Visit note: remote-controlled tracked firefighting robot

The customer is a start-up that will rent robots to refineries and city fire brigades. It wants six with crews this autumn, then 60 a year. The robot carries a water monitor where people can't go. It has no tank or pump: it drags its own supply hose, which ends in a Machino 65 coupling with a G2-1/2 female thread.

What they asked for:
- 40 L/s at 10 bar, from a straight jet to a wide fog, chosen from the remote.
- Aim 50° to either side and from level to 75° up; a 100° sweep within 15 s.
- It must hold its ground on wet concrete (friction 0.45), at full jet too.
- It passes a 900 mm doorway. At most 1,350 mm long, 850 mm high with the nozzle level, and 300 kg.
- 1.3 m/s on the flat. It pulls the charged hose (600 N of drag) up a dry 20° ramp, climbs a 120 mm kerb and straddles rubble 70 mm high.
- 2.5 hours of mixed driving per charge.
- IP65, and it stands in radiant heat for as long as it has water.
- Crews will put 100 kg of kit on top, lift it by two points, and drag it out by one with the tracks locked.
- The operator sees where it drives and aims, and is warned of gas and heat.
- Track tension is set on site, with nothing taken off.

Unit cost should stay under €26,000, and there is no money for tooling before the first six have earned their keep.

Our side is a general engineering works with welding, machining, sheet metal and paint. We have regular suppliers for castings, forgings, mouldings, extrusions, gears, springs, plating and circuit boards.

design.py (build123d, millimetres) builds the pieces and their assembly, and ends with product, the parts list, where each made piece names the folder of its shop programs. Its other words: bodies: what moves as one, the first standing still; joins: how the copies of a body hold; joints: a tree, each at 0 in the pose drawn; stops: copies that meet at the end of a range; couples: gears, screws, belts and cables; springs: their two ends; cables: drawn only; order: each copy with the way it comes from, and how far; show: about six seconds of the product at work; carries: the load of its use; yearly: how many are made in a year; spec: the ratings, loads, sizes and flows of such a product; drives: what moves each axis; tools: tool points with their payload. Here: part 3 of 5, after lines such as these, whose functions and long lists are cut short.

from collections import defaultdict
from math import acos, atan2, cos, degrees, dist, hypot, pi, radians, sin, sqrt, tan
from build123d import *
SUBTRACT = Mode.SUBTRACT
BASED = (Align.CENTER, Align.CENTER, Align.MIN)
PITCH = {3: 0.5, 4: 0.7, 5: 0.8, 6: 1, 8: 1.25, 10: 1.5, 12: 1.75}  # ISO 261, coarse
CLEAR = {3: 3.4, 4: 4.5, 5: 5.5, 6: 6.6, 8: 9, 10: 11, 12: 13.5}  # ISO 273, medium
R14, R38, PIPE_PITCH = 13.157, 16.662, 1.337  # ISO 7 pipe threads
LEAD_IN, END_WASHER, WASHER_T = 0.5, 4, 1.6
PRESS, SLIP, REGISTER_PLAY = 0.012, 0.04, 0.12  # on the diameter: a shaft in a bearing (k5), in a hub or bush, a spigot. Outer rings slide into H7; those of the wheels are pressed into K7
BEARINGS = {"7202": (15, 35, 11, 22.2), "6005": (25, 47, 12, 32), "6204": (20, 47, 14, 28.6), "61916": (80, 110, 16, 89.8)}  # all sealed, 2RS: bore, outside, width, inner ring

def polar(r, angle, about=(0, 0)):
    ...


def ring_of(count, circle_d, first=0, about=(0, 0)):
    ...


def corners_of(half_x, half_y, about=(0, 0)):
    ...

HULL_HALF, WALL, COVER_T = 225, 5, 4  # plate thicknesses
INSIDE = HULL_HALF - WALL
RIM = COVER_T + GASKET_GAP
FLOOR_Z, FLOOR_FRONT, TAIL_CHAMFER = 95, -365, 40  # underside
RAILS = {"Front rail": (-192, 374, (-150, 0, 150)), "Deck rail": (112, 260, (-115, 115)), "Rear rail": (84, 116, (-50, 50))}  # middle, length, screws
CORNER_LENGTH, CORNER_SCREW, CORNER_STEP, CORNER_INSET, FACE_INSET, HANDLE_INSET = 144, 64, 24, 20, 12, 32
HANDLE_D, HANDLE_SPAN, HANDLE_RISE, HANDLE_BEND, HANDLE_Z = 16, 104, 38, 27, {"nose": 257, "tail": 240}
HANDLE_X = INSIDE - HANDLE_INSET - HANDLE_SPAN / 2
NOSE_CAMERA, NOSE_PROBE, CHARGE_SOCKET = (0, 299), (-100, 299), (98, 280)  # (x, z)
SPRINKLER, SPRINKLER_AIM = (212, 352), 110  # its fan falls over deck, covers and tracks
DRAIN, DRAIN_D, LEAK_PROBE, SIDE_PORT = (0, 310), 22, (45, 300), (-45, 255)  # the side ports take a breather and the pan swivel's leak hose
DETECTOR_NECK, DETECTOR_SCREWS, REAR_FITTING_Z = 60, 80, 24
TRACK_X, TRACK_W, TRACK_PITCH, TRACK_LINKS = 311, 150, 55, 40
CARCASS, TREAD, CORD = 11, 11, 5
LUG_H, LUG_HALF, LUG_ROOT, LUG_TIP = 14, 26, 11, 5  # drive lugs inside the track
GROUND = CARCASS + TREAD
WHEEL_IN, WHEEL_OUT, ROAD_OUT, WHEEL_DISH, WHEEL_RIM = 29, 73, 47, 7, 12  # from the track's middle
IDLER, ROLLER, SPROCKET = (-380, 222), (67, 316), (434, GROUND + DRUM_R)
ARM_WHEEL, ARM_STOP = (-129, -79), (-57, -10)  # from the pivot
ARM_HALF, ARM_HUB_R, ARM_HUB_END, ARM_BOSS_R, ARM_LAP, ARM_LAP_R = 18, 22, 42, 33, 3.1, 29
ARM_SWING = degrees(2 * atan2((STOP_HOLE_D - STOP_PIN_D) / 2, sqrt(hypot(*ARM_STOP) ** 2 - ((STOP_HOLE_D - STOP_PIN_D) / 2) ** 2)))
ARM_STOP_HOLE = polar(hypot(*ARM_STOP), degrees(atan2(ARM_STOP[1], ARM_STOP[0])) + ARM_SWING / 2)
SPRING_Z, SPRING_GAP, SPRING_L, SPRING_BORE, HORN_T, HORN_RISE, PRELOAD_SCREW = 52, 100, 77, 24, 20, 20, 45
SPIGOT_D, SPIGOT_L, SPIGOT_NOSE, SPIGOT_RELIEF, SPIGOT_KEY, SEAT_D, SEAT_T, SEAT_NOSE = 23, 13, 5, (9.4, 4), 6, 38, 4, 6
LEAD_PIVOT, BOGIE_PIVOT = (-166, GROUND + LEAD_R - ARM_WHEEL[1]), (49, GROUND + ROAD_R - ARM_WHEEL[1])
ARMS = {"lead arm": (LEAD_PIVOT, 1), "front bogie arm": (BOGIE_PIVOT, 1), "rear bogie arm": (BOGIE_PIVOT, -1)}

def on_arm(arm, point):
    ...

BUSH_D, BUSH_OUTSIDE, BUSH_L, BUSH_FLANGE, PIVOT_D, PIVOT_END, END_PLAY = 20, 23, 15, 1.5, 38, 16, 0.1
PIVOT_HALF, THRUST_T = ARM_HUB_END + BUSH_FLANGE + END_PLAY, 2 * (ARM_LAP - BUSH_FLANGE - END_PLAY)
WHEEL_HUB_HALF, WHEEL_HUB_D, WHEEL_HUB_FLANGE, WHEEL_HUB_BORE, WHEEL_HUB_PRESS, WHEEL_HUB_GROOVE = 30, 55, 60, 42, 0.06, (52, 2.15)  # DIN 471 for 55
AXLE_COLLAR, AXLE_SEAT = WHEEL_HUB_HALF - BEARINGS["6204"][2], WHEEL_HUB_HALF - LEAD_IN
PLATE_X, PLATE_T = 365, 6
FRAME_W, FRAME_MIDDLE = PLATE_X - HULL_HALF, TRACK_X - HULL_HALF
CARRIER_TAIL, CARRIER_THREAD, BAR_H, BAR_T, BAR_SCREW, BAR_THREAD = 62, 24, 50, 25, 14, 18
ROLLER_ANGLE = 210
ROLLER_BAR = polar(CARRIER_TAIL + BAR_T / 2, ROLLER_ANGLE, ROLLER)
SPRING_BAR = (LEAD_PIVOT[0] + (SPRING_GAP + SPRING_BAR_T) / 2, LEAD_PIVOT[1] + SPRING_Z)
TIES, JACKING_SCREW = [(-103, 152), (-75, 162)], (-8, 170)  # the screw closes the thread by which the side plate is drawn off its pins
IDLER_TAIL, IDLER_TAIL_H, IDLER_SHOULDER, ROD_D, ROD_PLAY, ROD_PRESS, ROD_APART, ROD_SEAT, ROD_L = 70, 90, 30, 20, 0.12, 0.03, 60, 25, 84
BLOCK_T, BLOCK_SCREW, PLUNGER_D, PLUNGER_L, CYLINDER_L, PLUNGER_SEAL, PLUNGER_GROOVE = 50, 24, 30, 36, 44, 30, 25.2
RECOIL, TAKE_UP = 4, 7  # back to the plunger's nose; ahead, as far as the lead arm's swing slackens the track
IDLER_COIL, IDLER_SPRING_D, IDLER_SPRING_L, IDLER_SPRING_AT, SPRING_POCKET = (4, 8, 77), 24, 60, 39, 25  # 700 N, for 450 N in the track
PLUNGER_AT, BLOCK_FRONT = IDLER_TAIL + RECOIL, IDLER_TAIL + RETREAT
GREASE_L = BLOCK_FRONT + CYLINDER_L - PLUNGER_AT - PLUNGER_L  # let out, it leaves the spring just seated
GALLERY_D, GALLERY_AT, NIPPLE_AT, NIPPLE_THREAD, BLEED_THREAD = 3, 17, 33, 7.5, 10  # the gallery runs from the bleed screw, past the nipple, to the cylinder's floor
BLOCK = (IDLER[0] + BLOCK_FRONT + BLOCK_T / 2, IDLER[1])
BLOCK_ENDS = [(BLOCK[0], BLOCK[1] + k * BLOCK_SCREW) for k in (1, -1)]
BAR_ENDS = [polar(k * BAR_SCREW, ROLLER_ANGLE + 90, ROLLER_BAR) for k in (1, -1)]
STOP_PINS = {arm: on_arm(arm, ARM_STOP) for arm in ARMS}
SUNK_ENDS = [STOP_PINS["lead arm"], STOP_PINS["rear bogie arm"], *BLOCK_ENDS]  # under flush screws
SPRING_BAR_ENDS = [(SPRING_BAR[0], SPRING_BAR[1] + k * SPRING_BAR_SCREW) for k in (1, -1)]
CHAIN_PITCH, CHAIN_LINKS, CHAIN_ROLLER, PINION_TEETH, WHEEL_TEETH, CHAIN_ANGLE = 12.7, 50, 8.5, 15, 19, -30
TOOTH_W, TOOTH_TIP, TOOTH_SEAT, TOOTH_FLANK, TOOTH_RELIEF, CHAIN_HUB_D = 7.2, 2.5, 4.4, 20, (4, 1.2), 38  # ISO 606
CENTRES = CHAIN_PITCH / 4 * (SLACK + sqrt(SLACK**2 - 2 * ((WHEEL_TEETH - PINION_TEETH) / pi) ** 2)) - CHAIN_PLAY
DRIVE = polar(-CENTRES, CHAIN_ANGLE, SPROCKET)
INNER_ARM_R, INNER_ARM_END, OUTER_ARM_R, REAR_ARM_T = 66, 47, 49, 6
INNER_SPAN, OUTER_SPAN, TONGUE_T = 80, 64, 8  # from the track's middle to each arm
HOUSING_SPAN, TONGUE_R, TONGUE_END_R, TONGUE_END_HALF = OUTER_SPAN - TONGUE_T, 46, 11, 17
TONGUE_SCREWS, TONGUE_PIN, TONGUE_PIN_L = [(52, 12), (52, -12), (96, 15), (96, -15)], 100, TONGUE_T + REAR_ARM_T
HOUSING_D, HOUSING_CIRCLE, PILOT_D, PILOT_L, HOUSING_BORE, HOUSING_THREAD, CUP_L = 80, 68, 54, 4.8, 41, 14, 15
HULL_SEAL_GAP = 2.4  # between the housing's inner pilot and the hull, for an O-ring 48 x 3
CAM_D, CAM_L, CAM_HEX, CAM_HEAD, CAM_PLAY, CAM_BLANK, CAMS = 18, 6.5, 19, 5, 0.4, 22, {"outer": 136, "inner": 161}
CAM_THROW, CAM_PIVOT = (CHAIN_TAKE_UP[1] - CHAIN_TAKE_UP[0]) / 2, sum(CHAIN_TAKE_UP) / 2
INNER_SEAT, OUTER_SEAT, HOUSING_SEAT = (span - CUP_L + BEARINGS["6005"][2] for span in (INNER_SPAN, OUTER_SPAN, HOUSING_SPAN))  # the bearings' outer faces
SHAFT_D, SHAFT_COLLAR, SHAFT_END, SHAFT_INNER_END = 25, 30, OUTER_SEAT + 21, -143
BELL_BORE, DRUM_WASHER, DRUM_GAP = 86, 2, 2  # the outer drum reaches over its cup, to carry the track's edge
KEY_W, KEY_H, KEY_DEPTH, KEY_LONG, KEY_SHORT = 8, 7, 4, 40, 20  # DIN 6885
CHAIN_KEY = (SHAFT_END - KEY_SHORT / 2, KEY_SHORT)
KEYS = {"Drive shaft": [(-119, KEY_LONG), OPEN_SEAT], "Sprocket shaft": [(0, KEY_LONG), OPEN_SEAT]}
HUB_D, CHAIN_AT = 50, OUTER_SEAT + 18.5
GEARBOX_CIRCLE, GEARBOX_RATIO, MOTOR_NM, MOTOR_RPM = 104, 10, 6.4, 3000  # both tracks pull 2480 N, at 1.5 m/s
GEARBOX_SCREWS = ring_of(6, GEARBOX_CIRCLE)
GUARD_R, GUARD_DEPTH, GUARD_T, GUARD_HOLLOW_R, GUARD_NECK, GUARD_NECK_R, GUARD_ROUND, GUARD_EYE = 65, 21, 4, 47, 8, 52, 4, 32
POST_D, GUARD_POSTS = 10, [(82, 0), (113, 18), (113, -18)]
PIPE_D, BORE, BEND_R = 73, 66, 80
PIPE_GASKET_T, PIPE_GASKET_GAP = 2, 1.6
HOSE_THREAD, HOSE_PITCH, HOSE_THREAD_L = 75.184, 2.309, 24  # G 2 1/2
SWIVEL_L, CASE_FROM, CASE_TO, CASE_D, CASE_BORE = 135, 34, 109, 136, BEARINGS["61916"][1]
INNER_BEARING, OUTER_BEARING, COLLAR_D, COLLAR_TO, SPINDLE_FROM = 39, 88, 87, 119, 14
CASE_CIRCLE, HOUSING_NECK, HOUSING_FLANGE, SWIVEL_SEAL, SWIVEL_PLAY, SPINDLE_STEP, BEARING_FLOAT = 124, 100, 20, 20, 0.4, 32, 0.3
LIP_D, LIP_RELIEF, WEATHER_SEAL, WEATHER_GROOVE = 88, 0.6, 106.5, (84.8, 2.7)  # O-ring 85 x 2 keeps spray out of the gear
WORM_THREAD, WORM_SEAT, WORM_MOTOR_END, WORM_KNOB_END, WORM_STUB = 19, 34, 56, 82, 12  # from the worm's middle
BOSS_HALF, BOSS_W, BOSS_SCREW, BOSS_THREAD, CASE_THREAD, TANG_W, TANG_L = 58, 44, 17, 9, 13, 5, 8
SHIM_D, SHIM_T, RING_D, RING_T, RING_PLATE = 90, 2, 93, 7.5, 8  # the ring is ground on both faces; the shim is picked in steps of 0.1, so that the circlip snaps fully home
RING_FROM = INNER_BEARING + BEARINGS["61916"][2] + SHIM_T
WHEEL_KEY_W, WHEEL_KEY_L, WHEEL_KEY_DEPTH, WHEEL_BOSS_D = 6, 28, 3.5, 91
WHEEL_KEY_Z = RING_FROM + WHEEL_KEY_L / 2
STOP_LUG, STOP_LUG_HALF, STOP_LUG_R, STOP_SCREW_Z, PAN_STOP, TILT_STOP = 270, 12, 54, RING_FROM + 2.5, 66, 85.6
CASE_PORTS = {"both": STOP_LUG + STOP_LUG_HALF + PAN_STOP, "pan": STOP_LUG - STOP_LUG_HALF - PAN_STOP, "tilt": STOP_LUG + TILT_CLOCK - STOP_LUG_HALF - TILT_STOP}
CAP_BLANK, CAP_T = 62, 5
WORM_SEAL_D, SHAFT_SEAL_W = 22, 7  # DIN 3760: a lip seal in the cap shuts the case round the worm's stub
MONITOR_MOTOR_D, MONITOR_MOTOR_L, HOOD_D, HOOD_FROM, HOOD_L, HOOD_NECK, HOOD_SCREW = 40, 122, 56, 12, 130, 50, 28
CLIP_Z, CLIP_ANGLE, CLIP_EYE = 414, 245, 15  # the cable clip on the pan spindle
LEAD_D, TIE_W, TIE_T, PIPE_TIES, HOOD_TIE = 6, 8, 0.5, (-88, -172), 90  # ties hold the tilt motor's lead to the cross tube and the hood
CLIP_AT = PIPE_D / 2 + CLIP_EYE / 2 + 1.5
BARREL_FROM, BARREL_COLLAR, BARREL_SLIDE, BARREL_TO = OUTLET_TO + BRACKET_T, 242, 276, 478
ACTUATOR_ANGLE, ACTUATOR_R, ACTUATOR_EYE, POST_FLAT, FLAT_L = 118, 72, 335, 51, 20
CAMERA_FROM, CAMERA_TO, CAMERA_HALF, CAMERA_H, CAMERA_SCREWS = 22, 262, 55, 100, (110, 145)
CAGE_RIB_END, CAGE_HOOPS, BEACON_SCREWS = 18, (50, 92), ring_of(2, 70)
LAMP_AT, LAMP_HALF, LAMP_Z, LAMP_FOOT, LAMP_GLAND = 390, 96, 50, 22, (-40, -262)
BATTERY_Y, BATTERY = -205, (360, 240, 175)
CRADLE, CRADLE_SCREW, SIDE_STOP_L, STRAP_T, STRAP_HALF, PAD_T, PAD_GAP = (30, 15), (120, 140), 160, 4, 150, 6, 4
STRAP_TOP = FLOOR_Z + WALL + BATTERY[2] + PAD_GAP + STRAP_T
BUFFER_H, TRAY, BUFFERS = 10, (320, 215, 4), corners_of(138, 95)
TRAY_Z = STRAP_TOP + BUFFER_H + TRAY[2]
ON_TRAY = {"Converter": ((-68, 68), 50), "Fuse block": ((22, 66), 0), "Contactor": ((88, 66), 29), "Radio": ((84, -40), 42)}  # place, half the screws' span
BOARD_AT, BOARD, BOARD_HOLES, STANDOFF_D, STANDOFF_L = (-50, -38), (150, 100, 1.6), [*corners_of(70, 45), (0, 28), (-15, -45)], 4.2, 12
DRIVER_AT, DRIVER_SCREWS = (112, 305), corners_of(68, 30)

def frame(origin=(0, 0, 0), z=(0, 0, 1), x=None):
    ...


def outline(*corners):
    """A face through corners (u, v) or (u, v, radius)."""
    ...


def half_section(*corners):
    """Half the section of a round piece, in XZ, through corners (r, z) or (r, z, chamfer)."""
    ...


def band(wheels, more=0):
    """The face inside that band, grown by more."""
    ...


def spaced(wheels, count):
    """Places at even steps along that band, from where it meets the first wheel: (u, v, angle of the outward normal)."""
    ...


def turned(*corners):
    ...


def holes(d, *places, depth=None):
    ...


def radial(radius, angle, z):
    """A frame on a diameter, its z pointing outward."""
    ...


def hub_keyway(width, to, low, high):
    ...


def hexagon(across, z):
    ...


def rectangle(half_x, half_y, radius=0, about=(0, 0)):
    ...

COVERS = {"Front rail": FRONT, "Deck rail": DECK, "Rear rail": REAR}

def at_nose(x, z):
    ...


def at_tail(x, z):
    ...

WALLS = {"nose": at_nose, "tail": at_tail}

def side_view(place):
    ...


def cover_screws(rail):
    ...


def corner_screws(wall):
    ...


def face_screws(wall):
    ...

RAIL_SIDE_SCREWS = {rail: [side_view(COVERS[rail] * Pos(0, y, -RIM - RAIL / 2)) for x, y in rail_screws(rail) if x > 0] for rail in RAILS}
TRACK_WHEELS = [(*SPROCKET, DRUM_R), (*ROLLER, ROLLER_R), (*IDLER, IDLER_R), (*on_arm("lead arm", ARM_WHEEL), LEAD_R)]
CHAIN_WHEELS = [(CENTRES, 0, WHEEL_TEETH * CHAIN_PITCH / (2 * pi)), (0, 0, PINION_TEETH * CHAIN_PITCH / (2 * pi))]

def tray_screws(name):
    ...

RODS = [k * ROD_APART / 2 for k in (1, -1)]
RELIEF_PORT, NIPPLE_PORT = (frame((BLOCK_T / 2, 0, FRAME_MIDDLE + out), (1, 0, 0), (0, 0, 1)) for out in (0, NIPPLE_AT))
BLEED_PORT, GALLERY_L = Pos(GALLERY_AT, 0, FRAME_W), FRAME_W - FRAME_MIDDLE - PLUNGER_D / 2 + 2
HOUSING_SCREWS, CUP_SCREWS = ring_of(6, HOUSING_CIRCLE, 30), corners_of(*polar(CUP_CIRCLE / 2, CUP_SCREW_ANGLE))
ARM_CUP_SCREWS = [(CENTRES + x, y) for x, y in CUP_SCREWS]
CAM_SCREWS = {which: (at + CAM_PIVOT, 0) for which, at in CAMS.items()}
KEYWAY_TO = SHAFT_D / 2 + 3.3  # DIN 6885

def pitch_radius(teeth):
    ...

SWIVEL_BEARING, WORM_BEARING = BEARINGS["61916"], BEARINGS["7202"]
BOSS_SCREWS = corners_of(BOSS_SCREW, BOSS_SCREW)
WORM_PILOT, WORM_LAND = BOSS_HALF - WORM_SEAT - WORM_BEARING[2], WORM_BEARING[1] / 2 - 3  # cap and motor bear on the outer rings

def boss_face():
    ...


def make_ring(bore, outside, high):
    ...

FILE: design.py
def make_key(width, height, length, square_end=False):
    with BuildPart() as part:
        with BuildSketch():
            SlotOverall(length, width)
            if square_end:
                Rectangle(length / 2, width, align=(Align.MIN, Align.CENTER))
        extrude(amount=height)
    return part.part


def make_pivot_bush():
    """Its flange stands on z = 0."""
    outside = (BUSH_OUTSIDE + 0.05) / 2
    return turned((BUSH_D / 2, -BUSH_L), (outside, -BUSH_L, 0.3), (outside, 0), (15, 0), (15, BUSH_FLANGE), (BUSH_D / 2, BUSH_FLANGE))


def make_grease_nipple(angled=False):
    """DIN 71412; the angled one takes the gun from +x."""
    head = [(2.5, 0), (2.5, 1.5), (3.25, 2.5), (3.25, 3.5), (2, 6), (0, 6)]
    with BuildPart() as part:
        revolve(half_section((0, -5.5), (4, -5.5, LEAD_IN), (4, 0), (0, 0)), Axis.Z)
        extrude(hexagon(9, 0), 12.5 if angled else 3.5)
        add((frame((4, 0, 9), (1, 0, 0)) if angled else Pos(0, 0, 1)) * Pos(0, 0, 2.5) * turned((0, -2.5), (2.5, -2.5), *head))
    return part.part


def make_bleed_screw():
    """Its cone shuts the gallery's mouth; backed off a turn, it lets the grease out through its own bore."""
    r = GALLERY_D / 2
    seat = -BLEED_THREAD - 2.5 * PITCH[8] - ((8 - PITCH[8]) / 2 - r) / tan(radians(70))
    with BuildPart() as part:
        revolve(half_section((0, seat - 0.5), (r - 0.5, seat - 0.5), (r + 1.3, seat + 1.3), (r + 1.3, -8), (4, -8, LEAD_IN), (4, 1), (2.5, 1), (2.5, 7), (3, 7.5), (2, 9), (0, 9)), Axis.Z)
        extrude(hexagon(8, 1), 4.5)
        holes(2, (0, 0, 9), depth=20)
        holes(1.5, frame((0, 0, -10), (1, 0, 0)))
    return part.part


def make_cable_tie(d):
    """Round a tube of d, and a lead on its +x side."""
    held = [(0, 0, d / 2), ((d + LEAD_D) / 2, 0, LEAD_D / 2)]
    with BuildPart() as part:
        extrude(band(held, TIE_T) - band(held), TIE_W / 2, both=True)
        with Locations((0, -d / 2 - TIE_T - 1, 0)):  # ball lock
            Box(9, 2.6, TIE_W + 1)
    return part.part


def make_fitting(d, long, across, high, *top, bore=0):
    """A thread below z = 0, and a hexagon with what stands on it."""
    with BuildPart() as part:
        revolve(half_section((0, -long), (d / 2, -long, LEAD_IN), (d / 2, high), *top), Axis.Z)
        extrude(hexagon(across, 0), high)
        if bore:
            holes(bore, (0, 0))
    return part.part


def make_cable_clip():
    """A band round the pipe, with an eye on +x."""
    eye = frame((CLIP_AT, -6, 0), (0, 1, 0))
    with BuildPart() as part:
        add(Pos(0, 0, -6) * make_ring(PIPE_D, PIPE_D + 2, 12))
        add(eye * make_ring(CLIP_EYE, CLIP_EYE + 2.4, 12))
    return part.part


def make_shaft_seal(shaft, seat):
    lip, inside, outside = shaft / 2, seat / 2 - 2.5, seat / 2 + 0.025
    return turned((lip, 1), (lip, 3), (inside, 2), (inside, SHAFT_SEAL_W), (outside, SHAFT_SEAL_W), (outside, 0), (lip + 3.5, 0))


def make_track():
    """Cross ribs with a step in the middle outside, and a drive lug behind each."""
    def rib(height, half, end):
        return Wire.make_polygon([(height, v, x) for v, x in ((-half, -end), (half, -end), (half, -22), (half + 7, -17), (half + 7, 17), (half, 22), (half, end), (-half, end), (-half, 22), (7 - half, 17), (7 - half, -17), (-half, -22))])

    def lug(height, half, end):
        return Wire.make_polygon([(height, v, x) for v, x in ((-half, -end), (half, -end), (half, end), (-half, end))])

    link = [Pos(0, -3.5) * Solid.make_loft([rib(0, 19, TRACK_W / 2 - 0.5), rib(GROUND - CORD, 13, TRACK_W / 2 - 4)], ruled=True),
            Solid.make_loft([lug(-CORD + 0.5, LUG_ROOT, LUG_HALF + 1), lug(-CORD - LUG_H, LUG_TIP, LUG_HALF - 2)], ruled=True)]
    places = [Pos(u, v) * Rot(0, 0, angle) for u, v, angle in spaced([(u, v, r + CORD) for u, v, r in TRACK_WHEELS], 2 * TRACK_LINKS)]
    with BuildPart() as part:
        extrude(band(TRACK_WHEELS, CARCASS) - band(TRACK_WHEELS), TRACK_W / 2, both=True)
        add([place * solid for place in places[1::2] for solid in link])
        extrude(rectangle(600, 5, 0, (0, -5)), TRACK_W, both=True, mode=SUBTRACT)  # the ribs flatten on the ground
    return part.part


ROLLERS = spaced(CHAIN_WHEELS, CHAIN_LINKS)


def make_chain():
    rise = pitch_radius(WHEEL_TEETH) - CHAIN_WHEELS[0][2]
    with BuildPart() as part:
        for z in (3.9, -8.3):
            extrude(Plane.XY.offset(z) * (band(CHAIN_WHEELS, rise + 5.9) - band(CHAIN_WHEELS, rise - 5.9)), 4.4)
        with Locations(*[polar(rise, angle, (u, v)) for u, v, angle in ROLLERS]):
            Cylinder(CHAIN_ROLLER / 2, 7.8)
    return part.part


def make_drive_gearmotor():
    """z outward from its flange; bevel box, planetary stage, motor, brake and encoder lie along -x."""
    box = -108
    with BuildPart() as part:
        revolve(half_section((20.2, 0), (62, 0, 1), (62, -14), (45, -14), (45, box + 48), (0, box + 48), (0, -57), (20.2, -57)), Axis.Z)
        extrude(Plane.XY.offset(box) * rectangle(48, 48, 10), 48, both=True)
        along = Plane((0, 0, box), x_dir=(0, 1, 0), z_dir=(-1, 0, 0))
        for start, end, half, radius in ((48, 84, 45, 44), (84, 96, 55, 8), (96, 239, 53, 20), (239, 249, 55, 12), (249, 283, 51, 50), (283, 305, 40, 39)):
            extrude(along.offset(start) * rectangle(half, half, radius), end - start)
        with Locations((-199, 0, box)):  # plug boss
            Box(36, 126, 30)
        add(frame((-266, 0, box - 50), (0, 0, -1)) * turned((0, 0), (4, 0), (4, 20), (8, 22), (8, 34, 3), (0, 34)))  # the brake's release lever, for towing; it is reached under the front cover
        holes(8, *ring_of(6, GEARBOX_CIRCLE, CHAIN_ANGLE))
    return part.part


def make_drive_output():
    with BuildPart() as part:
        add(Pos(0, 0, -56.5) * make_ring(SHAFT_D + SLIP, 40.2, 56))
        hub_keyway(KEY_W, KEYWAY_TO, -57, 0)
    return part.part


def make_monitor_gearmotor():
    pilot = (WORM_BEARING[1] - SLIP) / 2
    with BuildPart() as part:
        extrude(boss_face(), CAP_T)
        revolve(half_section((0, -WORM_PILOT), (pilot, -WORM_PILOT, LEAD_IN), (pilot, 0), (MONITOR_MOTOR_D / 2, 0), (MONITOR_MOTOR_D / 2, 46), (19, 46), (19, 48), (MONITOR_MOTOR_D / 2, 48), (MONITOR_MOTOR_D / 2, MONITOR_MOTOR_L - 1, 2), (0, MONITOR_MOTOR_L - 1)), Axis.Z)
        revolve(half_section((0, -WORM_PILOT), (WORM_LAND, -WORM_PILOT), (WORM_LAND, 2 - WORM_PILOT), (8, 2 - WORM_PILOT), (8, 0), (6.05, 0), (6.05, 20), (0, 20)), Axis.Z, mode=SUBTRACT)
        holes(CLEAR[4], *[(*p, CAP_T) for p in BOSS_SCREWS], depth=CAP_T)
    return part.part


def make_monitor_output():
    """In the worm's frame; its tang drives the worm's slot."""
    with BuildPart() as part:
        revolve(half_section((0, -BOSS_HALF - 19.8), (6, -BOSS_HALF - 19.8), (6, -WORM_MOTOR_END - 0.3), (0, -WORM_MOTOR_END - 0.3)), Axis.Z)
        with Locations((0, 0, -WORM_MOTOR_END - 0.3)):
            Box(TANG_W - 0.06, 10.5, TANG_L - 0.2, align=BASED)
    return part.part


def make_pipe_bend():
    """Starts along +z and turns to +x."""
    with BuildPart() as part:
        with BuildSketch() as wall:
            Circle(PIPE_D / 2)
            Circle(BORE / 2, mode=SUBTRACT)
        revolve(wall.sketch, Axis((BEND_R, 0, 0), (0, 1, 0)), 90)
    return part.part


def make_actuator():
    """x points away from the nozzle."""
    with BuildPart() as part:
        extrude(Plane.XY.offset(BARREL_FROM) * rectangle(15, 24, 9, (0, -9)), 88)
        extrude(Plane.XY.offset(BARREL_FROM) * rectangle(12, 12, 6), 132)
        holes(12.1, (0, 0, BARREL_FROM + 132), depth=100)
        holes(4, *[frame((k * 9, 0, BARREL_FROM), (0, 0, -1)) for k in (1, -1)], depth=12)
    return part.part


def make_actuator_rod():
    with BuildPart() as part:
        add(Pos(0, 0, BARREL_FROM + 32.5) * Solid.make_cylinder(6, ACTUATOR_EYE - BARREL_FROM - 36))
        add(Pos(-6, 0, ACTUATOR_EYE) * Rot(0, 90, 0) * Solid.make_cylinder(9, 12))
        holes(8.2, frame((0, 0, ACTUATOR_EYE), (1, 0, 0)))
    return part.part


CAMERA_SEAM, LENS_Y = 32, 50


def camera_arch(less):
    r = CAMERA_HALF - less
    return outline((r, CAMERA_SEAM), (r - 5, CAMERA_H - less, 42 - less), (5 - r, CAMERA_H - less, 42 - less), (-r, CAMERA_SEAM))

def make_camera_housing():
    """y up from its sole, z as on the nozzle."""
    with BuildPart() as part:
        extrude(Plane.XY.offset(CAMERA_FROM + 6) * outline((38, 0, 10), (CAMERA_HALF, CAMERA_SEAM - 6, 4), (CAMERA_HALF, CAMERA_SEAM), (-CAMERA_HALF, CAMERA_SEAM), (-CAMERA_HALF, CAMERA_SEAM - 6, 4), (-38, 0, 10)), CAMERA_TO - CAMERA_FROM - 6)
        chamfer(part.edges().group_by(Axis.Z)[0].filter_by(lambda e: e.center().Y < CAMERA_SEAM - 7), 3)
        extrude(Plane.XY.offset(CAMERA_FROM + 14) * camera_arch(3), CAMERA_TO - CAMERA_FROM - 14)
        extrude(Plane.XZ.offset(7 - CAMERA_SEAM) * rectangle(CAMERA_HALF + 3, (CAMERA_TO - CAMERA_FROM) / 2 - 3, 8, (0, (CAMERA_FROM + CAMERA_TO) / 2 - 3)), -5)  # sealing rim
        with Locations(*[(side * CAMERA_HALF, CAMERA_SEAM - 9, z) for side in (1, -1) for z in (CAMERA_FROM + 40, CAMERA_TO - 40)]):  # hinges and catches
            Box(11, 12, 22)
        holes(76, (0, LENS_Y, CAMERA_TO), depth=8)
        holes(5, *[(side * x, y, CAMERA_TO) for side in (1, -1) for x, y in ((28, 9), (47, CAMERA_SEAM - 4))], depth=3)  # the front's screws
        with Locations(*[(*p, CAMERA_TO - 8) for p in ring_of(12, 60, 0, (0, LENS_Y))]):  # infrared lamps
            Cylinder(4, 5, align=BASED)
        holes(6, *[frame((0, 0, z), (0, -1, 0)) for z in CAMERA_SCREWS], depth=14)
    return part.part


def make_camera_sunshield():
    with BuildPart() as part:
        extrude(Plane.XY.offset(CAMERA_FROM) * (camera_arch(0) - camera_arch(3)), CAMERA_TO - CAMERA_FROM + 40)
        with Locations(*[(k * CAMERA_HALF, CAMERA_SEAM + 3, CAMERA_FROM) for k in (1, -1)]):  # a bead along each lower edge
            Cylinder(2, CAMERA_TO - CAMERA_FROM + 40, align=BASED)
        side = outline((CAMERA_SEAM - 1, CAMERA_FROM + 4), (CAMERA_H + 1, CAMERA_FROM + 16), (CAMERA_H + 1, CAMERA_TO + 34), (CAMERA_SEAM + 24, CAMERA_TO + 28, 30), (CAMERA_SEAM - 1, CAMERA_TO - 2))
        extrude(Plane.YZ * side, CAMERA_HALF + 3, both=True, mode=Mode.INTERSECT)
    return part.part


def make_camera_lens():
    return turned((0, 0), (23, 0), (23, 12, 1), (18, 12), (18, 9), (0, 10))


LAMP_FACE = (78, 29)


def make_lamp():
    """Level about its screws; it shines along -y."""
    fins = [(30 - 0.012 * z * z - (12 if k % 4 in (1, 2) else 0), z) for k, z in enumerate(z for top in range(-30, 31, 10) for z in (top - 2, top - 2, top + 2, top + 2))]
    fins = [p for k in range(0, len(fins), 4) for p in ((fins[k][0] - 12, fins[k][1]), fins[k], fins[k + 3], (fins[k + 3][0] - 12, fins[k + 3][1]))]
    with BuildPart() as part:
        extrude(Plane.YZ * outline((-28, 36, 3), (-28, -36, 3), (4, -36), *fins, (4, 36)), LAMP_HALF - 8, both=True)
        for x in (LAMP_HALF - 9, -LAMP_HALF):  # end caps
            extrude(Plane.YZ.offset(x) * outline((-30, 38, 5), (-30, -38, 5), (31, -38, 30), (31, 38, 30)), 9)
        extrude(Plane.XZ.offset(28) * rectangle(LAMP_FACE[0] - 2, LAMP_FACE[1] - 2, 4), -2, mode=SUBTRACT)  # bezel
        extrude(Plane.XZ.offset(26) * rectangle(*LAMP_FACE, 4), -12, mode=SUBTRACT)
        holes(8, *[frame((side * LAMP_HALF, 0, 0), (side, 0, 0)) for side in (1, -1)], depth=14)
        sunk = [frame((side * LAMP_HALF, y, k * z), (side, 0, 0)) * Pos(0, 0, -2) for side in (1, -1) for k in (1, -1) for y, z in ((-23, 31), (12, 26))]
        with Locations(*sunk):
            Cylinder(3.5, 2, align=BASED, mode=SUBTRACT)
        with Locations(*sunk, *[frame((44 * (n - 1.5), -28, k * 31), (0, -1, 0)) for n in range(4) for k in (1, -1)]):  # screws of the end caps and the bezel
            Cylinder(2, 1.5, align=BASED)
    return part.part


def make_lamp_reflector():
    with BuildPart() as part:
        extrude(Plane.XZ.offset(26) * rectangle(*LAMP_FACE, 4), -12)
        with Locations(*[frame((25 * (k - 2.5), -26, z), (0, 1, 0)) for k in range(6) for z in (-13, 13)]):
            Cone(11.5, 3, 10, align=BASED, mode=SUBTRACT)
    return part.part


def make_beacon_base():
    with BuildPart() as part:
        revolve(half_section((0, 0), (46, 0), (46, 32, 2), (0, 32)), Axis.Z)
        holes(5, *[frame(p, (0, 0, -1)) for p in BEACON_SCREWS], depth=10)
    return part.part


def make_beacon_dome():
    with BuildPart() as part:
        revolve(Plane.XZ * outline((44, 32), (43, 98, 16), (0, 98), (0, 95), (40, 95, 13), (41, 32)), Axis.Z)
    return part.part


def make_panel_part(*head, behind=30):
    """A 22 mm panel unit: its head above z = 0, M22 x 1 below."""
    return turned((0, -behind), (10, -behind, 1), (10, -14), (11, -14), (11, 0), *head)


def make_main_switch():
    with BuildPart() as part:
        add(make_panel_part((26, 0), (25, 8, 2), (0, 8), behind=40))
        extrude(Plane.XY.offset(8) * rectangle(22, 5, 4), 14)
    return part.part


def make_battery_gauge():
    with BuildPart() as part:
        add(make_panel_part((11, 1), (0, 1)))
        extrude(rectangle(28, 13, 3), 5)
        extrude(Plane.XY.offset(5) * rectangle(23, 8, 1), -1, mode=SUBTRACT)
    return part.part


def make_gas_detector():
    with BuildPart() as part:
        revolve(half_section((0, -36), (DETECTOR_NECK / 2, -36, 2), (DETECTOR_NECK / 2, 0), (50, 0), (50, 18, 2), (46, 19), (45, 30, 4), (28, 30), (27, 25), (0, 25)), Axis.Z)
        with Locations(*[(*p, 20) for p in ring_of(8, 94)]):  # grips of the lid
            Cylinder(5, 12, align=BASED, mode=SUBTRACT)
        holes(5, *[frame(p, (0, 0, -1)) for p in ring_of(2, DETECTOR_SCREWS)], depth=12)
    return part.part


def make_antenna(base, whip):
    top = [(1.2, base), (1.2, base + whip), (0, base + whip)] if whip else [(0, base)]
    return turned((0, -14), (4, -14), (4, -7), (6, -7), (6, 0), (10, 0), (10, 14, 2), (6, 16), (5, base, 1), *top)


def make_gland():
    with BuildPart() as part:
        revolve(half_section((0, -8), (6, -8), (6, 5.5), (8.35, 5.5), (8.35, 17), (6, 22), (0, 22)), Axis.Z)
        extrude(hexagon(15, 0), 3.5)
        holes(6.6, (0, 0))
    return part.part


def make_sprinkler():
    """z outward; the jet leaves along +x."""
    with BuildPart() as part:
        revolve(half_section((2.5, -22), (4, -22, 1), (4, -8), (R14 / 2, -8), (R14 / 2, 0), (7, 0), (7, 34, 1), (0, 34), (0, 29), (2.5, 29)), Axis.Z)
        extrude(hexagon(17, 0), 8)
        add(frame((0, 0, 26), (1, 0, 0)) * turned((0, 0), (5, 0), (5, 12), (7, 12), (7, 20), (4, 24), (0, 24)))
        holes(5, (0, 0, 29), depth=52)
        holes(3, frame((24, 0, 26), (1, 0, 0)), depth=24)
    return part.part


def make_sprinkler_valve():
    with BuildPart() as part:
        revolve(half_section((0, -9), (R14 / 2, -9), (R14 / 2, 4), (13, 4), (13, 24), (15, 24), (15, 50, 2), (0, 50)), Axis.Z)
        add(frame((-26, 0, 14), (1, 0, 0)) * Solid.make_cylinder(4, 52))
        holes(6, frame((0, 0, -9), (0, 0, -1)), depth=12)
    return part.part


def make_relief_valve():
    return turned((4, -9), (R38 / 2, -9), (R38 / 2, 1), (14, 1, 1), (14, 28), (23, 30), (23, 35, 1), (0, 35), (0, 10), (4, 10))


COUPLING_L = 60


def make_coupling():
    """Machino 65, female half, with its release lever; z from the inlet's shoulder."""
    with BuildPart() as part:
        revolve(half_section((HOSE_THREAD / 2, 0), (50, 0, 2), (50, COUPLING_L + 8, 3), (38, COUPLING_L + 8), (38, 30), (BORE / 2, 30), (BORE / 2, HOSE_THREAD_L + PIPE_GASKET_GAP), (HOSE_THREAD / 2, HOSE_THREAD_L + PIPE_GASKET_GAP)), Axis.Z)
        add(frame((46, 0, COUPLING_L), (1, 0, 0)) * turned((0, 0), (6, 0), (6, 16), (3.5, 18), (3.5, 70, 1), (0, 70)))
    return part.part


def make_hose_tail():
    return turned((32.5, 30), (38, 30), (38, COUPLING_L + 8), (43, COUPLING_L + 8), (43, 92, 2), (37, 94), (37, 108), (39, 108), (37, 120), (39, 120), (37, 134, 1), (32.5, 134))


def make_battery():
    with BuildPart() as part:
        extrude(rectangle(BATTERY[0] / 2, BATTERY[1] / 2, 8), BATTERY[2])
        with Locations((168, BATTERY[1] / 2 + 8, BATTERY[2] - 14)):  # keyed two-pole socket
            Box(20, 16, 20)
        for x in (164, -176):  # lifting handles
            extrude(Plane.YZ.offset(x) * (rectangle(60, 35, 12, (0, BATTERY[2])) - rectangle(52, 27, 6, (0, BATTERY[2]))), 12)
    return part.part


def make_unit(half_x, half_y, high, screws, d, fins=0):
    """A cased unit on a foot with ears; fins run along y."""
    with BuildPart() as part:
        extrude(rectangle(max(half_x, *[abs(x) + 6 for x, _ in screws]), max(half_y, *[abs(y) + 6 for _, y in screws]), 3), 3)
        extrude(rectangle(half_x, half_y, 3), high)
        if fins:
            with Locations((0, 0, high - 8)), GridLocations(2 * (half_x - 3) / fins, 0, fins, 1):
                Box(half_x / fins, 2 * half_y, 8, align=BASED, mode=SUBTRACT)
        holes(CLEAR[d], *screws)
    return part.part


def unit_screws(name):
    return [(x - ON_TRAY[name][0][0], y - ON_TRAY[name][0][1]) for x, y in tray_screws(name)]


def make_contactor():
    with BuildPart() as part:
        add(make_unit(20, 20, 4, unit_screws("Contactor"), 4))
        Cylinder(22, 48, align=BASED)
        with Locations((0, 11, 48), (0, -11, 48)):
            Cylinder(4, 10, align=BASED)
    return part.part


def make_buffer():
    return turned((0, -STRAP_T), (2, -STRAP_T), (2, 0), (7.5, 0), (7.5, BUFFER_H), (2, BUFFER_H), (2, 5), (0, 5))


# ---------------------------------------------------------------- where each copy sits, and how it gets there
PLACES, BODIES = defaultdict(list), defaultdict(list)
ORDER, JOINS, JOINTS, COUPLES, STOPS, SPRINGS, DRIVES, SCREWS = [], [], [], [], [], [], [], {}
X, Y, Z = Vector(1, 0, 0), Vector(0, 1, 0), Vector(0, 0, 1)
SCREW_NAMES = {"ISO4762": "Cap screw", "ISO7380": "Button screw", "ISO10642": "Flush screw", "ISO4017": "Hex bolt", "ISO4026": "Set screw"}
CAP, BUTTON, FLUSH, HEX, GRUB = SCREW_NAMES


def listed(vector):
    return [round(v, 4) for v in vector]


def point(place, *at):
    return listed((place * Pos(*at)).position)


def heading(place, *way):
    return listed((place * Pos(*(way or (0, 0, 1)))).position - place.position)


def copy(piece, place, body):
    PLACES[piece].append(place)
    BODIES[body].append(name := f"{piece}-{len(PLACES[piece])}")
    return name


def put(order, piece, *places, body="hull", way=None, travel=40, **how):
    """Adds copies and their steps. They come from way, or else along their own z (way = -1: from the other end)."""
    names = [copy(piece, place, body) for place in places]
    steps = defaultdict(list)
    for name, place in zip(names, places):
        steps[tuple(listed(way) if isinstance(way, (Vector, list)) else heading(place, 0, 0, way or 1))].append(name)
    order += [{"put": together, **(how if "path" in how or "in_place" in how else {"from": list(side), "travel": travel, **how})} for side, together in steps.items()]
    return names[0] if len(names) == 1 else names


def screws(order, standard, d, length, *places, body="hull", name=None, **how):
    SCREWS[name := name or f"{SCREW_NAMES[standard]} M{d}x{length}"] = (standard, d, length)
    return put(order, name, *places, body=body, **{"travel": length + 2, **how})


def end_bolt(order, place, body="hull", shaft=None, washer="End washer", thick=END_WASHER, **how):
    put(order, washer, place, body=body, travel=10)
    bolt = screws(order, HEX, 10, 20, place * Pos(0, 0, thick), body=body, **how)
    if shaft:
        join("glue", shaft, bolt)  # medium thread locker


def gasket_stops(rail):
    put(ORDER, "Spacer washer", *[COVERS[rail] * Pos(*p, -RIM) for p in cover_screws(rail)], travel=10)


def put_group(order, name, steps, way, travel):
    order += [{"group": name, "steps": steps}, {"put": ["@" + name], "from": listed(way), "travel": travel}]


def join(kind, first, *others):
    JOINS.extend([first, other, kind] for other in others)


def bearing(order, size, place, turning, still, way=1, travel=40):
    rings = [copy(f"Bearing {size} inner", place, turning), copy(f"Bearing {size} outer", place, still)]
    order.append({"put": rings, "from": heading(place, 0, 0, way), "travel": travel})
    return rings


def hinge(name, on, place, **more):
    JOINTS.append({"name": name, "type": "hinge", "on": on, "moves": name, "at": point(place), "axis": heading(place), **more})


def across(side, x, at, angle=0, inward=False):
    """A frame on one side at (y, z), its z pointing outward and its x at angle from +y."""
    return frame((side * x, *at), (-side if inward else side, 0, 0), (0, *polar(1, angle)))


def upright(x, at=(0, 0), angle=0):
    """The same with z along +x on either side."""
    return across(1, x, at, angle)


def build_tub():
    belly = put(ORDER, "Belly", Location())
    for side in (1, -1):
        join("weld", belly, put(ORDER, "Hull side", upright(side * (HULL_HALF - WALL / 2) - WALL / 2), way=side * X))  # MIG, continuous
    for way in (1, -1):
        join("weld", belly, put(ORDER, "Battery stop", Pos(0, BATTERY_Y, FLOOR_Z + WALL) * Rot(0, 0, 90 - 90 * way) * Pos(0, BATTERY[1] / 2 + 1 + CRADLE[0] / 2), travel=300))
        join("weld", belly, put(ORDER, "Battery side stop", Pos(way * (BATTERY[0] / 2 + 1 + CRADLE[0] / 2), BATTERY_Y, FLOOR_Z + WALL), travel=300))
    for wall, at in WALLS.items():  # a 4 mm fillet round each leg outside, and a plug weld inside, dressed flush
        join("weld", belly, *put(ORDER, "Handle", *[at(side * HANDLE_X, HANDLE_Z[wall]) for side in (1, -1)]))
    put(ORDER, "Drain valve", frame((*DRAIN, FLOOR_Z), -Z), travel=10)
    join("glue", belly, put(ORDER, "Leak probe", Pos(*LEAK_PROBE, FLOOR_Z + WALL)))
    put(ORDER, "Breather", across(1, HULL_HALF, SIDE_PORT), travel=15)
    put(ORDER, "Gland", across(-1, HULL_HALF, SIDE_PORT), travel=15)
    for wall, at in WALLS.items():
        put(ORDER, "Corner angle", *[at(0, HANDLE_Z[wall]) * Pos(side * INSIDE, -CORNER_STEP, -WALL) * Rot(0, 0, 90 - 90 * side) for side in (1, -1)], way=-1)
        screws(ORDER, BUTTON, 6, 12, *face_screws(wall))
        for side in (1, -1):
            screws(ORDER, BUTTON, 6, 12, *[across(side, HULL_HALF, p) for p in corner_screws(wall)])
    for piece, place in (("Hull camera", at_nose(*NOSE_CAMERA)), ("Heat probe", at_nose(*NOSE_PROBE)), ("Charge socket", at_tail(*CHARGE_SOCKET))):
        panel_part(ORDER, piece, place, WALL)


def panel_part(order, piece, place, thickness):
    put(order, piece, place, travel=50)
    put(order, "Panel nut", place * frame((0, 0, -thickness), -Z), travel=45)


def wheel_set(order, holder, hub, wheel_piece, outer, name, on):
    """Two wheels on a live axle. They clamp both inner rings to its collar; each bearing goes in under a flat ram on both its rings, and takes the thrust of one way."""
    ends = (hub, hub * Rot(180, 0, 0))
    tube = put(order, "Wheel hub", hub, body=on, way=-1, travel=60)
    join("press", holder, tube)
    join("snap", tube, put(order, "Circlip 55", hub * Pos(0, 0, ARM_HALF), body=on, travel=15))
    spindle = put(order, "Long axle" if outer == WHEEL_OUT else "Short axle", hub, body=name, travel=100)
    for end in ends:
        for seat, ring in zip((spindle, tube), bearing(order, "6204", end * Pos(0, 0, AXLE_COLLAR), name, on, travel=55)):
            join("press", seat, ring)
    for end in ends:
        put(order, "Axle washer", end * Pos(0, 0, WHEEL_HUB_HALF), body=name)
        disc = put(order, wheel_piece, end, body=name, travel=60)
        end_bolt(order, end * Pos(0, 0, outer - WHEEL_DISH), name, spindle)
    hinge(name, on, upright(hub.position.X, side_view(hub)))
    return disc


def build_idler(label, side):
    """The track goes on with the bleed screw open and the idler pushed back."""
    body, ram, name, place, steps = f"{label} tensioner", f"{label} plunger", f"{label} idler", upright(side * TRACK_X, IDLER), []

    def at(u, v=0):
        return place * frame((u, v, 0), X, Z * side)

    block = put(steps, "Tension block", foot := across(side, HULL_HALF, BLOCK))
    put(steps, "Grease relief valve", foot * RELIEF_PORT, travel=10)
    put(steps, "Bleed screw", foot * BLEED_PORT, travel=20)
    put_group(ORDER, f"{label} tension block", steps, side * X, 40)
    screws(ORDER, CAP, 8, 20, *[across(side, INSIDE, p, inward=True) for p in BLOCK_ENDS])
    steps = []
    plunger = put(steps, "Tension plunger", at(PLUNGER_AT), body=ram)
    put(steps, "O-ring 25", at(PLUNGER_AT + PLUNGER_SEAL), body=ram, travel=10)
    put_group(ORDER, ram, steps, -Y, 45)
    spring = put(ORDER, "Idler spring", at(IDLER_SPRING_AT), way=-1, travel=45)
    SPRINGS.append({"copy": spring, "from": [body, point(at(IDLER_SPRING_AT))], "to": [ram, point(at(IDLER_SPRING_AT + IDLER_SPRING_L))]})
    steps = []
    carrier = put(steps, "Idler carrier", place, body=body)
    join("press", carrier, *put(steps, "Guide rod", *[at(IDLER_TAIL - ROD_SEAT, v) for v in RODS], body=body))
    disc = wheel_set(steps, carrier, place, "Idler wheel", WHEEL_OUT, name, body)
    put_group(ORDER, name, steps, -Y, 80)
    JOINTS.append({"name": body, "type": "slide", "on": "hull", "moves": body, "at": point(at(IDLER_TAIL)), "axis": [0, -1, 0], "range": [-RECOIL, TAKE_UP], "holds_by": "load"})  # the track holds it against the spring
    JOINTS.append({"name": ram, "type": "slide", "on": "hull", "moves": ram, "at": point(at(PLUNGER_AT + PLUNGER_SEAL)), "axis": [0, -1, 0], "range": [-GREASE_L, RECOIL], "holds_by": "load"})  # the grease behind it
    STOPS.extend({"joint": joint, "at": end, "between": [plunger, other]} for joint, end, other in ((body, -RECOIL, carrier), (ram, RECOIL, carrier), (ram, -GREASE_L, block)))
    return {name: disc}


def build_running_gear(label, side):
    out, middle, levers = side * X, side * TRACK_X, {}
    put(ORDER, "Cross pin", *[across(side, HULL_HALF, p) for p in TIES])
    put(ORDER, "Spring bar", across(side, HULL_HALF, SPRING_BAR))
    put(ORDER, "Carrier bar", across(side, HULL_HALF, ROLLER_BAR, ROLLER_ANGLE))
    screws(ORDER, CAP, 8, 20, *[across(side, INSIDE, p, inward=True) for p in TIES + SPRING_BAR_ENDS + BAR_ENDS])
    for pivot in (LEAD_PIVOT, BOGIE_PIVOT):
        put(ORDER, "Pivot shaft", across(side, HULL_HALF, pivot))
        end_bolt(ORDER, across(side, INSIDE, pivot, inward=True))
    wheels = build_idler(label, side)
    place, steps, name = upright(middle, ROLLER, ROLLER_ANGLE), [], f"{label} roller"
    wheels[name] = wheel_set(steps, put(steps, "Wheel carrier", place), place, "Top roller", WHEEL_OUT, name, "hull")
    put_group(ORDER, name, steps, heading(place, -1, 0, 0), 80)
    screws(ORDER, CAP, 12, 45, *[place * frame((CARRIER_TAIL + BAR_T, k * BAR_SCREW, 0), X) for k in (1, -1)])
    collar = upright(middle - THRUST_T / 2, LEAD_PIVOT)
    if side < 0:
        put(ORDER, "Lap collar", collar, way=out, travel=120)
    for arm in sorted(ARMS, key=lambda a: -side * ARMS[a][1]):
        (pivot, way), body, steps = ARMS[arm], f"{label} {arm}", []
        place = frame((middle, *pivot), way * X, way * Y)
        faces = [place * Pos(0, 0, -ARM_LAP), place * frame((0, 0, -ARM_HUB_END), -Z)]
        levers[arm] = lever = put(steps, "Swing arm", place, body=body)
        join("press", lever, *put(steps, "Pivot bush", *faces, body=body), put(steps, "Stop bush", place * Pos(*ARM_STOP_HOLE, -ARM_HALF), body=body))
        if way > 0:
            join("glue", lever, put(steps, "Spring spigot", place * frame((-SPRING_GAP / 2, SPRING_Z, 0), X), body=body, travel=15))  # thread locker
        put(steps, "O-ring 30", *[face * Pos(0, 0, (BUSH_FLANGE + END_PLAY) / 2) for face in faces], body=body, travel=10)  # they shut the hub, which is packed with grease
        JOINTS.append({"name": body, "type": "hinge", "on": "hull", "moves": body, "at": point(place), "axis": listed(-way * X), "range": [0, round(ARM_SWING, 1)]})
        name, big = f"{label} {arm.replace(' arm', ' wheel')}", arm == "lead arm"
        wheels[name] = wheel_set(steps, lever, place * Pos(*ARM_WHEEL), "Lead wheel" if big else "Road wheel", WHEEL_OUT if big else ROAD_OUT, name, body)
        put_group(ORDER, body, steps, out, 170)
        if way == side and not big:
            put(ORDER, "Thrust washer", upright(middle - THRUST_T / 2, pivot), way=out, travel=80)
    if side > 0:
        put(ORDER, "Lap collar", collar, way=out, travel=120)
    for arm, lever in levers.items():
        pin = put(ORDER, "Stop pin", across(side, HULL_HALF, STOP_PINS[arm]), travel=FRAME_W + 10)
        end_bolt(ORDER, across(side, INSIDE, STOP_PINS[arm], inward=True), travel=40)
        bush = f"Stop bush-{lever.split('-')[1]}"
        STOPS.extend({"joint": f"{label} {arm}", "at": at, "between": [bush, pin]} for at in (0, round(ARM_SWING, 1)))
    put(ORDER, "Angled nipple", across(side, HULL_HALF, BLOCK) * NIPPLE_PORT * Rot(0, 0, 12 * side), travel=10)
    put(ORDER, "Pivot sleeve", *[across(side, TRACK_X + PIVOT_HALF, p) for p in (LEAD_PIVOT, BOGIE_PIVOT)], travel=45)
    return wheels


def fit_side_plate(label, side):
    """The springs go in from the side at their free length. Only when the plate holds every pin at both ends are their screws run home, with a ratchet from above."""
    backs = []
    for piece, arm, other in (("Lead spring", "lead arm", "hull"), ("Bogie spring", "front bogie arm", f"{label} rear bogie arm")):
        foot, path = frame((side * TRACK_X, *on_arm(arm, (-SPRING_GAP / 2, SPRING_Z))), Y), [[0, SPIGOT_NOSE + 1, 0], listed(side * X * 100)]
        spring = put(ORDER, piece, foot, path=path)
        put(ORDER, "Spring seat", foot * frame((0, 0, SPRING_L), -Z), body=other, path=[[0, SEAT_NOSE + 1, 0], path[1]])
        SPRINGS.append({"copy": spring, "from": [f"{label} {arm}", point(foot)], "to": [other, point(foot, 0, 0, SPRING_L)]})
        backs.append((foot * Pos(0, 0, SPRING_GAP + HORN_T), other))
    put(ORDER, f"{label.capitalize()} side plate", upright(side * (PLATE_X + PLATE_T / 2)), way=side * X)
    face = PLATE_X + PLATE_T
    end_bolt(ORDER, across(side, face, LEAD_PIVOT), washer="Pivot cap", thick=5)
    end_bolt(ORDER, across(side, face, BOGIE_PIVOT))
    screws(ORDER, BUTTON, 8, 20, *[across(side, face, p) for p in [STOP_PINS["front bogie arm"], *TIES, *SPRING_BAR_ENDS]])
    screws(ORDER, BUTTON, 8, 10, across(side, face, JACKING_SCREW))
    for d, points in ((6, BAR_ENDS), (8, SUNK_ENDS)):
        screws(ORDER, FLUSH, d, 20, *[across(side, face, p) for p in points], name=f"Painted flush screw M{d}x20")
    for back, body in backs:
        screws(ORDER, HEX, 12, PRELOAD_SCREW, back, body=body)


def shaft_key(order, shaft, place, z, length, body, **how):
    seat = place * frame((SHAFT_D / 2 - KEY_DEPTH, 0, z), X, Z)
    join("press", shaft, put(order, f"Key {KEY_W}x{KEY_H}x{length}", seat, body=body, travel=5, **how))  # P9 in the shaft


CHAIN_PHASES = [next(angle for u, v, angle in ROLLERS if abs(dist((u, v), wheel[:2]) - wheel[2]) < 1e-6) + CHAIN_ANGLE for wheel in CHAIN_WHEELS]


def chain_cam(which, face, way):
    """On the face of the plate that stands still; way is the side to which it swings."""
    pivot = face * Pos(*CAM_SCREWS[which]) * Rot(0, 0, way * degrees(acos(CAM_PIVOT / CAM_THROW)))
    put(ORDER, "Chain cam", pivot * Pos(-CAM_THROW, 0), travel=20)
    screws(ORDER, CAP, 8, 20, pivot * Pos(0, 0, CAM_L + CAM_HEAD))


def build_final_drive(label, side):
    """Gearmotor, drive shaft and sprocket, on the inner rear arm."""
    out, drive, sprocket, width = side * X, f"{label} drive", f"{label} sprocket", BEARINGS["6005"][2]
    driven, driving = across(side, TRACK_X, SPROCKET, CHAIN_PHASES[0]), across(side, TRACK_X, DRIVE, CHAIN_PHASES[1])
    inner = across(side, TRACK_X - INNER_SPAN, DRIVE, CHAIN_ANGLE, inward=True)
    motor = [copy("Drive gearmotor", across(side, INSIDE, DRIVE), "hull"), copy("Drive output", across(side, INSIDE, DRIVE, CHAIN_PHASES[1]), drive)]
    ORDER.append({"put": motor, "from": [0, 0, 1], "travel": 300})

    steps = []
    housing = put(steps, "Drive housing", across(side, TRACK_X, DRIVE, CHAIN_ANGLE))
    drive_shaft = put(steps, "Drive shaft", driving, body=drive, travel=240)
    for way, z in ((1, HOUSING_SEAT - width), (-1, -INNER_SEAT)):
        join("press", drive_shaft, bearing(steps, "6005", driving * Pos(0, 0, z), drive, "hull", way, 90)[0])
    join("snap", housing, put(steps, "Circlip 47", driving * Pos(0, 0, HOUSING_SEAT), travel=35))
    join("press", housing, put(steps, "Shaft seal", driving * frame((0, 0, -INNER_SEAT - 0.6), -Z), travel=80))
    put(steps, "Inner rear arm", inner, travel=80)
    screws(steps, FLUSH, 6, 16, *[inner * Pos(*p, REAR_ARM_T) for p in HOUSING_SCREWS])
    put(steps, "O-ring 48", inner * Pos(0, 0, REAR_ARM_T - HULL_SEAL_GAP / 2), travel=70)
    shaft_key(steps, drive_shaft, driving, *KEYS["Drive shaft"][0], drive)
    put_group(ORDER, f"{label} drive housing", steps, out, 240)
    screws(ORDER, CAP, 8, 25, *[inner * frame(p, -Z) for p in GEARBOX_SCREWS], travel=220)
    tongue, steps = across(side, TRACK_X + HOUSING_SPAN, DRIVE, CHAIN_ANGLE), []
    join("press", put(steps, "Tongue plate", tongue), put(steps, "Dowel pin", tongue * Pos(TONGUE_PIN, 0)))
    put_group(ORDER, f"{label} tongue plate", steps, out, 40)
    screws(ORDER, FLUSH, 6, 20, *[tongue * Pos(*p, TONGUE_T) for p in HOUSING_SCREWS])

    welded, steps = [], []
    toothed = put(welded, "Track sprocket", across(side, TRACK_X, SPROCKET, -90), body=sprocket)
    join("weld", toothed, put(welded, "Sprocket hub", driven, body=sprocket))
    shaft = put(steps, "Sprocket shaft", driven, body=sprocket)
    shaft_key(steps, shaft, driven, *KEYS["Sprocket shaft"][0], sprocket)
    put_group(steps, f"{label} track sprocket", welded, out, 130)
    for end, span in (("Inner", INNER_SPAN), ("Outer", OUTER_SPAN)):
        place = across(side, TRACK_X, SPROCKET, CHAIN_ANGLE, end == "Inner")
        put(steps, f"{end} drum", place, body=sprocket, travel=80)
        put(steps, "Support washer", place * Pos(0, 0, span - CUP_L - DRUM_WASHER), body=sprocket)
        join("press", shaft, bearing(steps, "6005", place * Pos(0, 0, span - CUP_L), sprocket, "hull")[0])
        put(steps, "Bearing cup", place * Pos(0, 0, span), travel=50)
    end_bolt(steps, driven * frame((0, 0, -INNER_SEAT), -Z), sprocket, shaft)
    put_group(ORDER, sprocket, steps, out, 60)
    put(ORDER, "Cup plate", inner * Pos(CENTRES, 0, REAR_ARM_T), travel=20)
    screws(ORDER, CAP, 6, 25, *[inner * Pos(*p, 2 * REAR_ARM_T) for p in ARM_CUP_SCREWS])
    chain_cam("inner", inner * Pos(0, 0, REAR_ARM_T), -side)
    hinge(drive, "hull", upright(side * TRACK_X, DRIVE))
    hinge(sprocket, "hull", upright(side * TRACK_X, SPROCKET))
    torque = MOTOR_NM * GEARBOX_RATIO * 0.94
    DRIVES.append({"joint": drive, "by": motor, "rated": round(torque), "peak": round(1.5 * torque), "speed": MOTOR_RPM * 6 / GEARBOX_RATIO, "brake": True})  # 48 A rated; the driver limits it to 72 A
    return toothed, [("Chain wheel", shaft, driven, sprocket), ("Chain pinion", drive_shaft, driving, drive)]


def fit_wall(side):
    """The motor's driver and the covers' rails, before the track hides the rails' screws."""
    wall = across(side, INSIDE, DRIVER_AT, inward=True)
    put(ORDER, "Motor driver", wall, way=Z, travel=150)
    screws(ORDER, CAP, 5, 8, *[wall * Pos(*p, 3) for p in DRIVER_SCREWS])
    for rail, (middle, _, _) in RAILS.items():
        put(ORDER, rail, COVERS[rail] * Pos(side * INSIDE, middle, -RIM) * Rot(0, 0, 90 - 90 * side))
        screws(ORDER, BUTTON, 6, 12, *[across(side, HULL_HALF, p) for p in RAIL_SIDE_SCREWS[rail]])


def build_side(label, side):
    wheels, gears = build_running_gear(label, side), []  # first, while a driver still reaches its screws from inside the hull
    toothed, shafts = build_final_drive(label, side)
    fit_wall(side)
    fit_side_plate(label, side)
    put(ORDER, "Sprinkler", across(side, HULL_HALF, SPRINKLER, SPRINKLER_AIM))
    track = put(ORDER, "Track", upright(side * TRACK_X), in_place="wound")  # it is endless, and goes on from the side, sprocket first, with the outer wheels off
    outer = across(side, TRACK_X + OUTER_SPAN, DRIVE, CHAIN_ANGLE)
    put(ORDER, "Outer rear arm", outer)
    screws(ORDER, FLUSH, 6, 16, *[outer * Pos(*p, REAR_ARM_T) for p in ARM_CUP_SCREWS])
    put(ORDER, "Washer M8", *[outer * Pos(*p, REAR_ARM_T) for p in TONGUE_SCREWS], travel=10)
    screws(ORDER, CAP, 8, 16, *[outer * Pos(*p, REAR_ARM_T + WASHER_T) for p in TONGUE_SCREWS])
    chain_cam("outer", outer, side)
    for piece, shaft, place, body in shafts:
        shaft_key(ORDER, shaft, place, *CHAIN_KEY, body, path=[heading(place, 4.5, 0, 0), listed(side * X * 30)])
        gears.append(put(ORDER, piece, place, body=body))
        end_bolt(ORDER, place * Pos(0, 0, CHAIN_AT + TOOTH_W / 2), body, shaft)
    chain = put(ORDER, "Chain", upright(side * (TRACK_X + CHAIN_AT), DRIVE, CHAIN_ANGLE), in_place="wound")  # closed by its connecting link; with the track slack, both cams are turned alike to set its sag, and all screws are tightened
    put(ORDER, "Guard post", *[outer * Pos(*p, REAR_ARM_T) for p in GUARD_POSTS])
    put(ORDER, "Chain guard", rim := outer * Pos(0, 0, REAR_ARM_T))
    screws(ORDER, BUTTON, 6, 30, *[rim * Pos(*p, GUARD_DEPTH + GUARD_T) for p in GUARD_POSTS])
    COUPLES.append({"follows": f"{label} sprocket", "drive": f"{label} drive", "between": gears, "belt": chain})
    COUPLES.extend({"follows": name, "drive": f"{label} sprocket", "between": [disc, toothed], "belt": track} for name, disc in wheels.items())

def build_electrics():
    floor = Pos(0, BATTERY_Y, FLOOR_Z + WALL)
    put(ORDER, "Battery", floor, travel=300)
    steps = []
    join("glue", put(steps, "Battery strap", Pos(0, BATTERY_Y, STRAP_TOP)), put(steps, "Battery pad", floor * Pos(0, 0, BATTERY[2] + PAD_GAP - PAD_T), way=-1, travel=180))  # self-adhesive
    put_group(ORDER, "battery strap", steps, Z, 300)
    screws(ORDER, CAP, 8, 16, *[floor * Pos(*p, CRADLE[1] + STRAP_T) for p in corners_of(*CRADLE_SCREW)])
    put(ORDER, "Buffer", *[Pos(x, BATTERY_Y + y, STRAP_TOP) for x, y in BUFFERS])
    tray, steps = Pos(0, BATTERY_Y, TRAY_Z), []
    posts = [tray * Pos(BOARD_AT[0] + x, BOARD_AT[1] + y, -TRAY[2]) for x, y in BOARD_HOLES]
    join("press", put(steps, "Tray", tray), *put(steps, "Standoff", *posts, way=-1))  # they are self-clinching; their collars are left off
    put(steps, "Control board", tray * Pos(*BOARD_AT, STANDOFF_L - TRAY[2]))
    screws(steps, CAP, 3, 6, *[post * Pos(0, 0, STANDOFF_L + BOARD[2]) for post in posts])
    for name, (at, _) in ON_TRAY.items():
        put(steps, name, tray * Pos(*at))
        screws(steps, CAP, 4, 8, *[tray * Pos(*p, 3) for p in tray_screws(name)])
    put_group(ORDER, "electronics tray", steps, Z, 150)
    screws(ORDER, CAP, 4, 8, *[tray * Pos(*p) for p in BUFFERS])


def weld_up(pieces, body):
    """Butt-welds a run of pipe, TIG with a gas purge, in a jig whose copper plugs and collars locate the finished ends and keep them cool. Gives its steps and its copies."""
    steps = []
    names = [put(steps, piece, place, body=body) for piece, place in pieces]
    for a, b in zip(names, names[1:]):
        join("weld", a, b)
    return steps, names


def dress_spindle(order, at, spindle, name, still, clock=0):
    """Gear case, bearings, worm wheel, stop ring, circlip and seal go on from the spindle's free end."""
    steps, keyed = [], at * Rot(0, 0, clock)
    put(order, "O-ring 85", at * Pos(0, 0, WEATHER_SEAL), body=name, way=-1, travel=100)
    case = put(steps, "Gear case", at, body=still)
    outer = bearing(steps, "61916", at * Pos(0, 0, OUTER_BEARING), name, still, -1, 75)
    put_group(order, f"{name} gear case", steps, heading(at, 0, 0, -1), 100)
    key = keyed * frame((SWIVEL_BEARING[0] / 2 - WHEEL_KEY_DEPTH, 0, WHEEL_KEY_Z), X, Z)
    join("press", spindle, put(order, f"Key {WHEEL_KEY_W}x{WHEEL_KEY_W}x{WHEEL_KEY_L}", key, body=name, path=[heading(key, 0, 0, 5), heading(at, 0, 0, -80)]))
    wheel = put(order, "Worm wheel", keyed, body=name, way=-1, travel=80)
    put(order, "Stop ring", keyed * Pos(0, 0, RING_FROM), body=name, way=-1, travel=60)
    put(order, "Shim ring", at * Pos(0, 0, RING_FROM - SHIM_T), body=name, way=-1, travel=50)
    inner = bearing(order, "61916", at * Pos(0, 0, INNER_BEARING), name, still, -1, 50)
    join("snap", spindle, put(order, "Circlip 80", at * Pos(0, 0, INNER_BEARING - 2.5), body=name, way=-1))
    put(order, "O-ring 71", at * Pos(0, 0, SWIVEL_SEAL), body=name, way=-1, travel=15)
    join("press", spindle, outer[0], inner[0])
    for port, angle in CASE_PORTS.items():
        mouth = at * radial(CASE_D / 2, angle, STOP_SCREW_Z)
        if port in ("both", name):
            join("glue", case, screws(order, GRUB, 8, 20, mouth, body=still))  # thread locker
        else:
            put(order, "Grease nipple", mouth, body=still, travel=10)
    return wheel
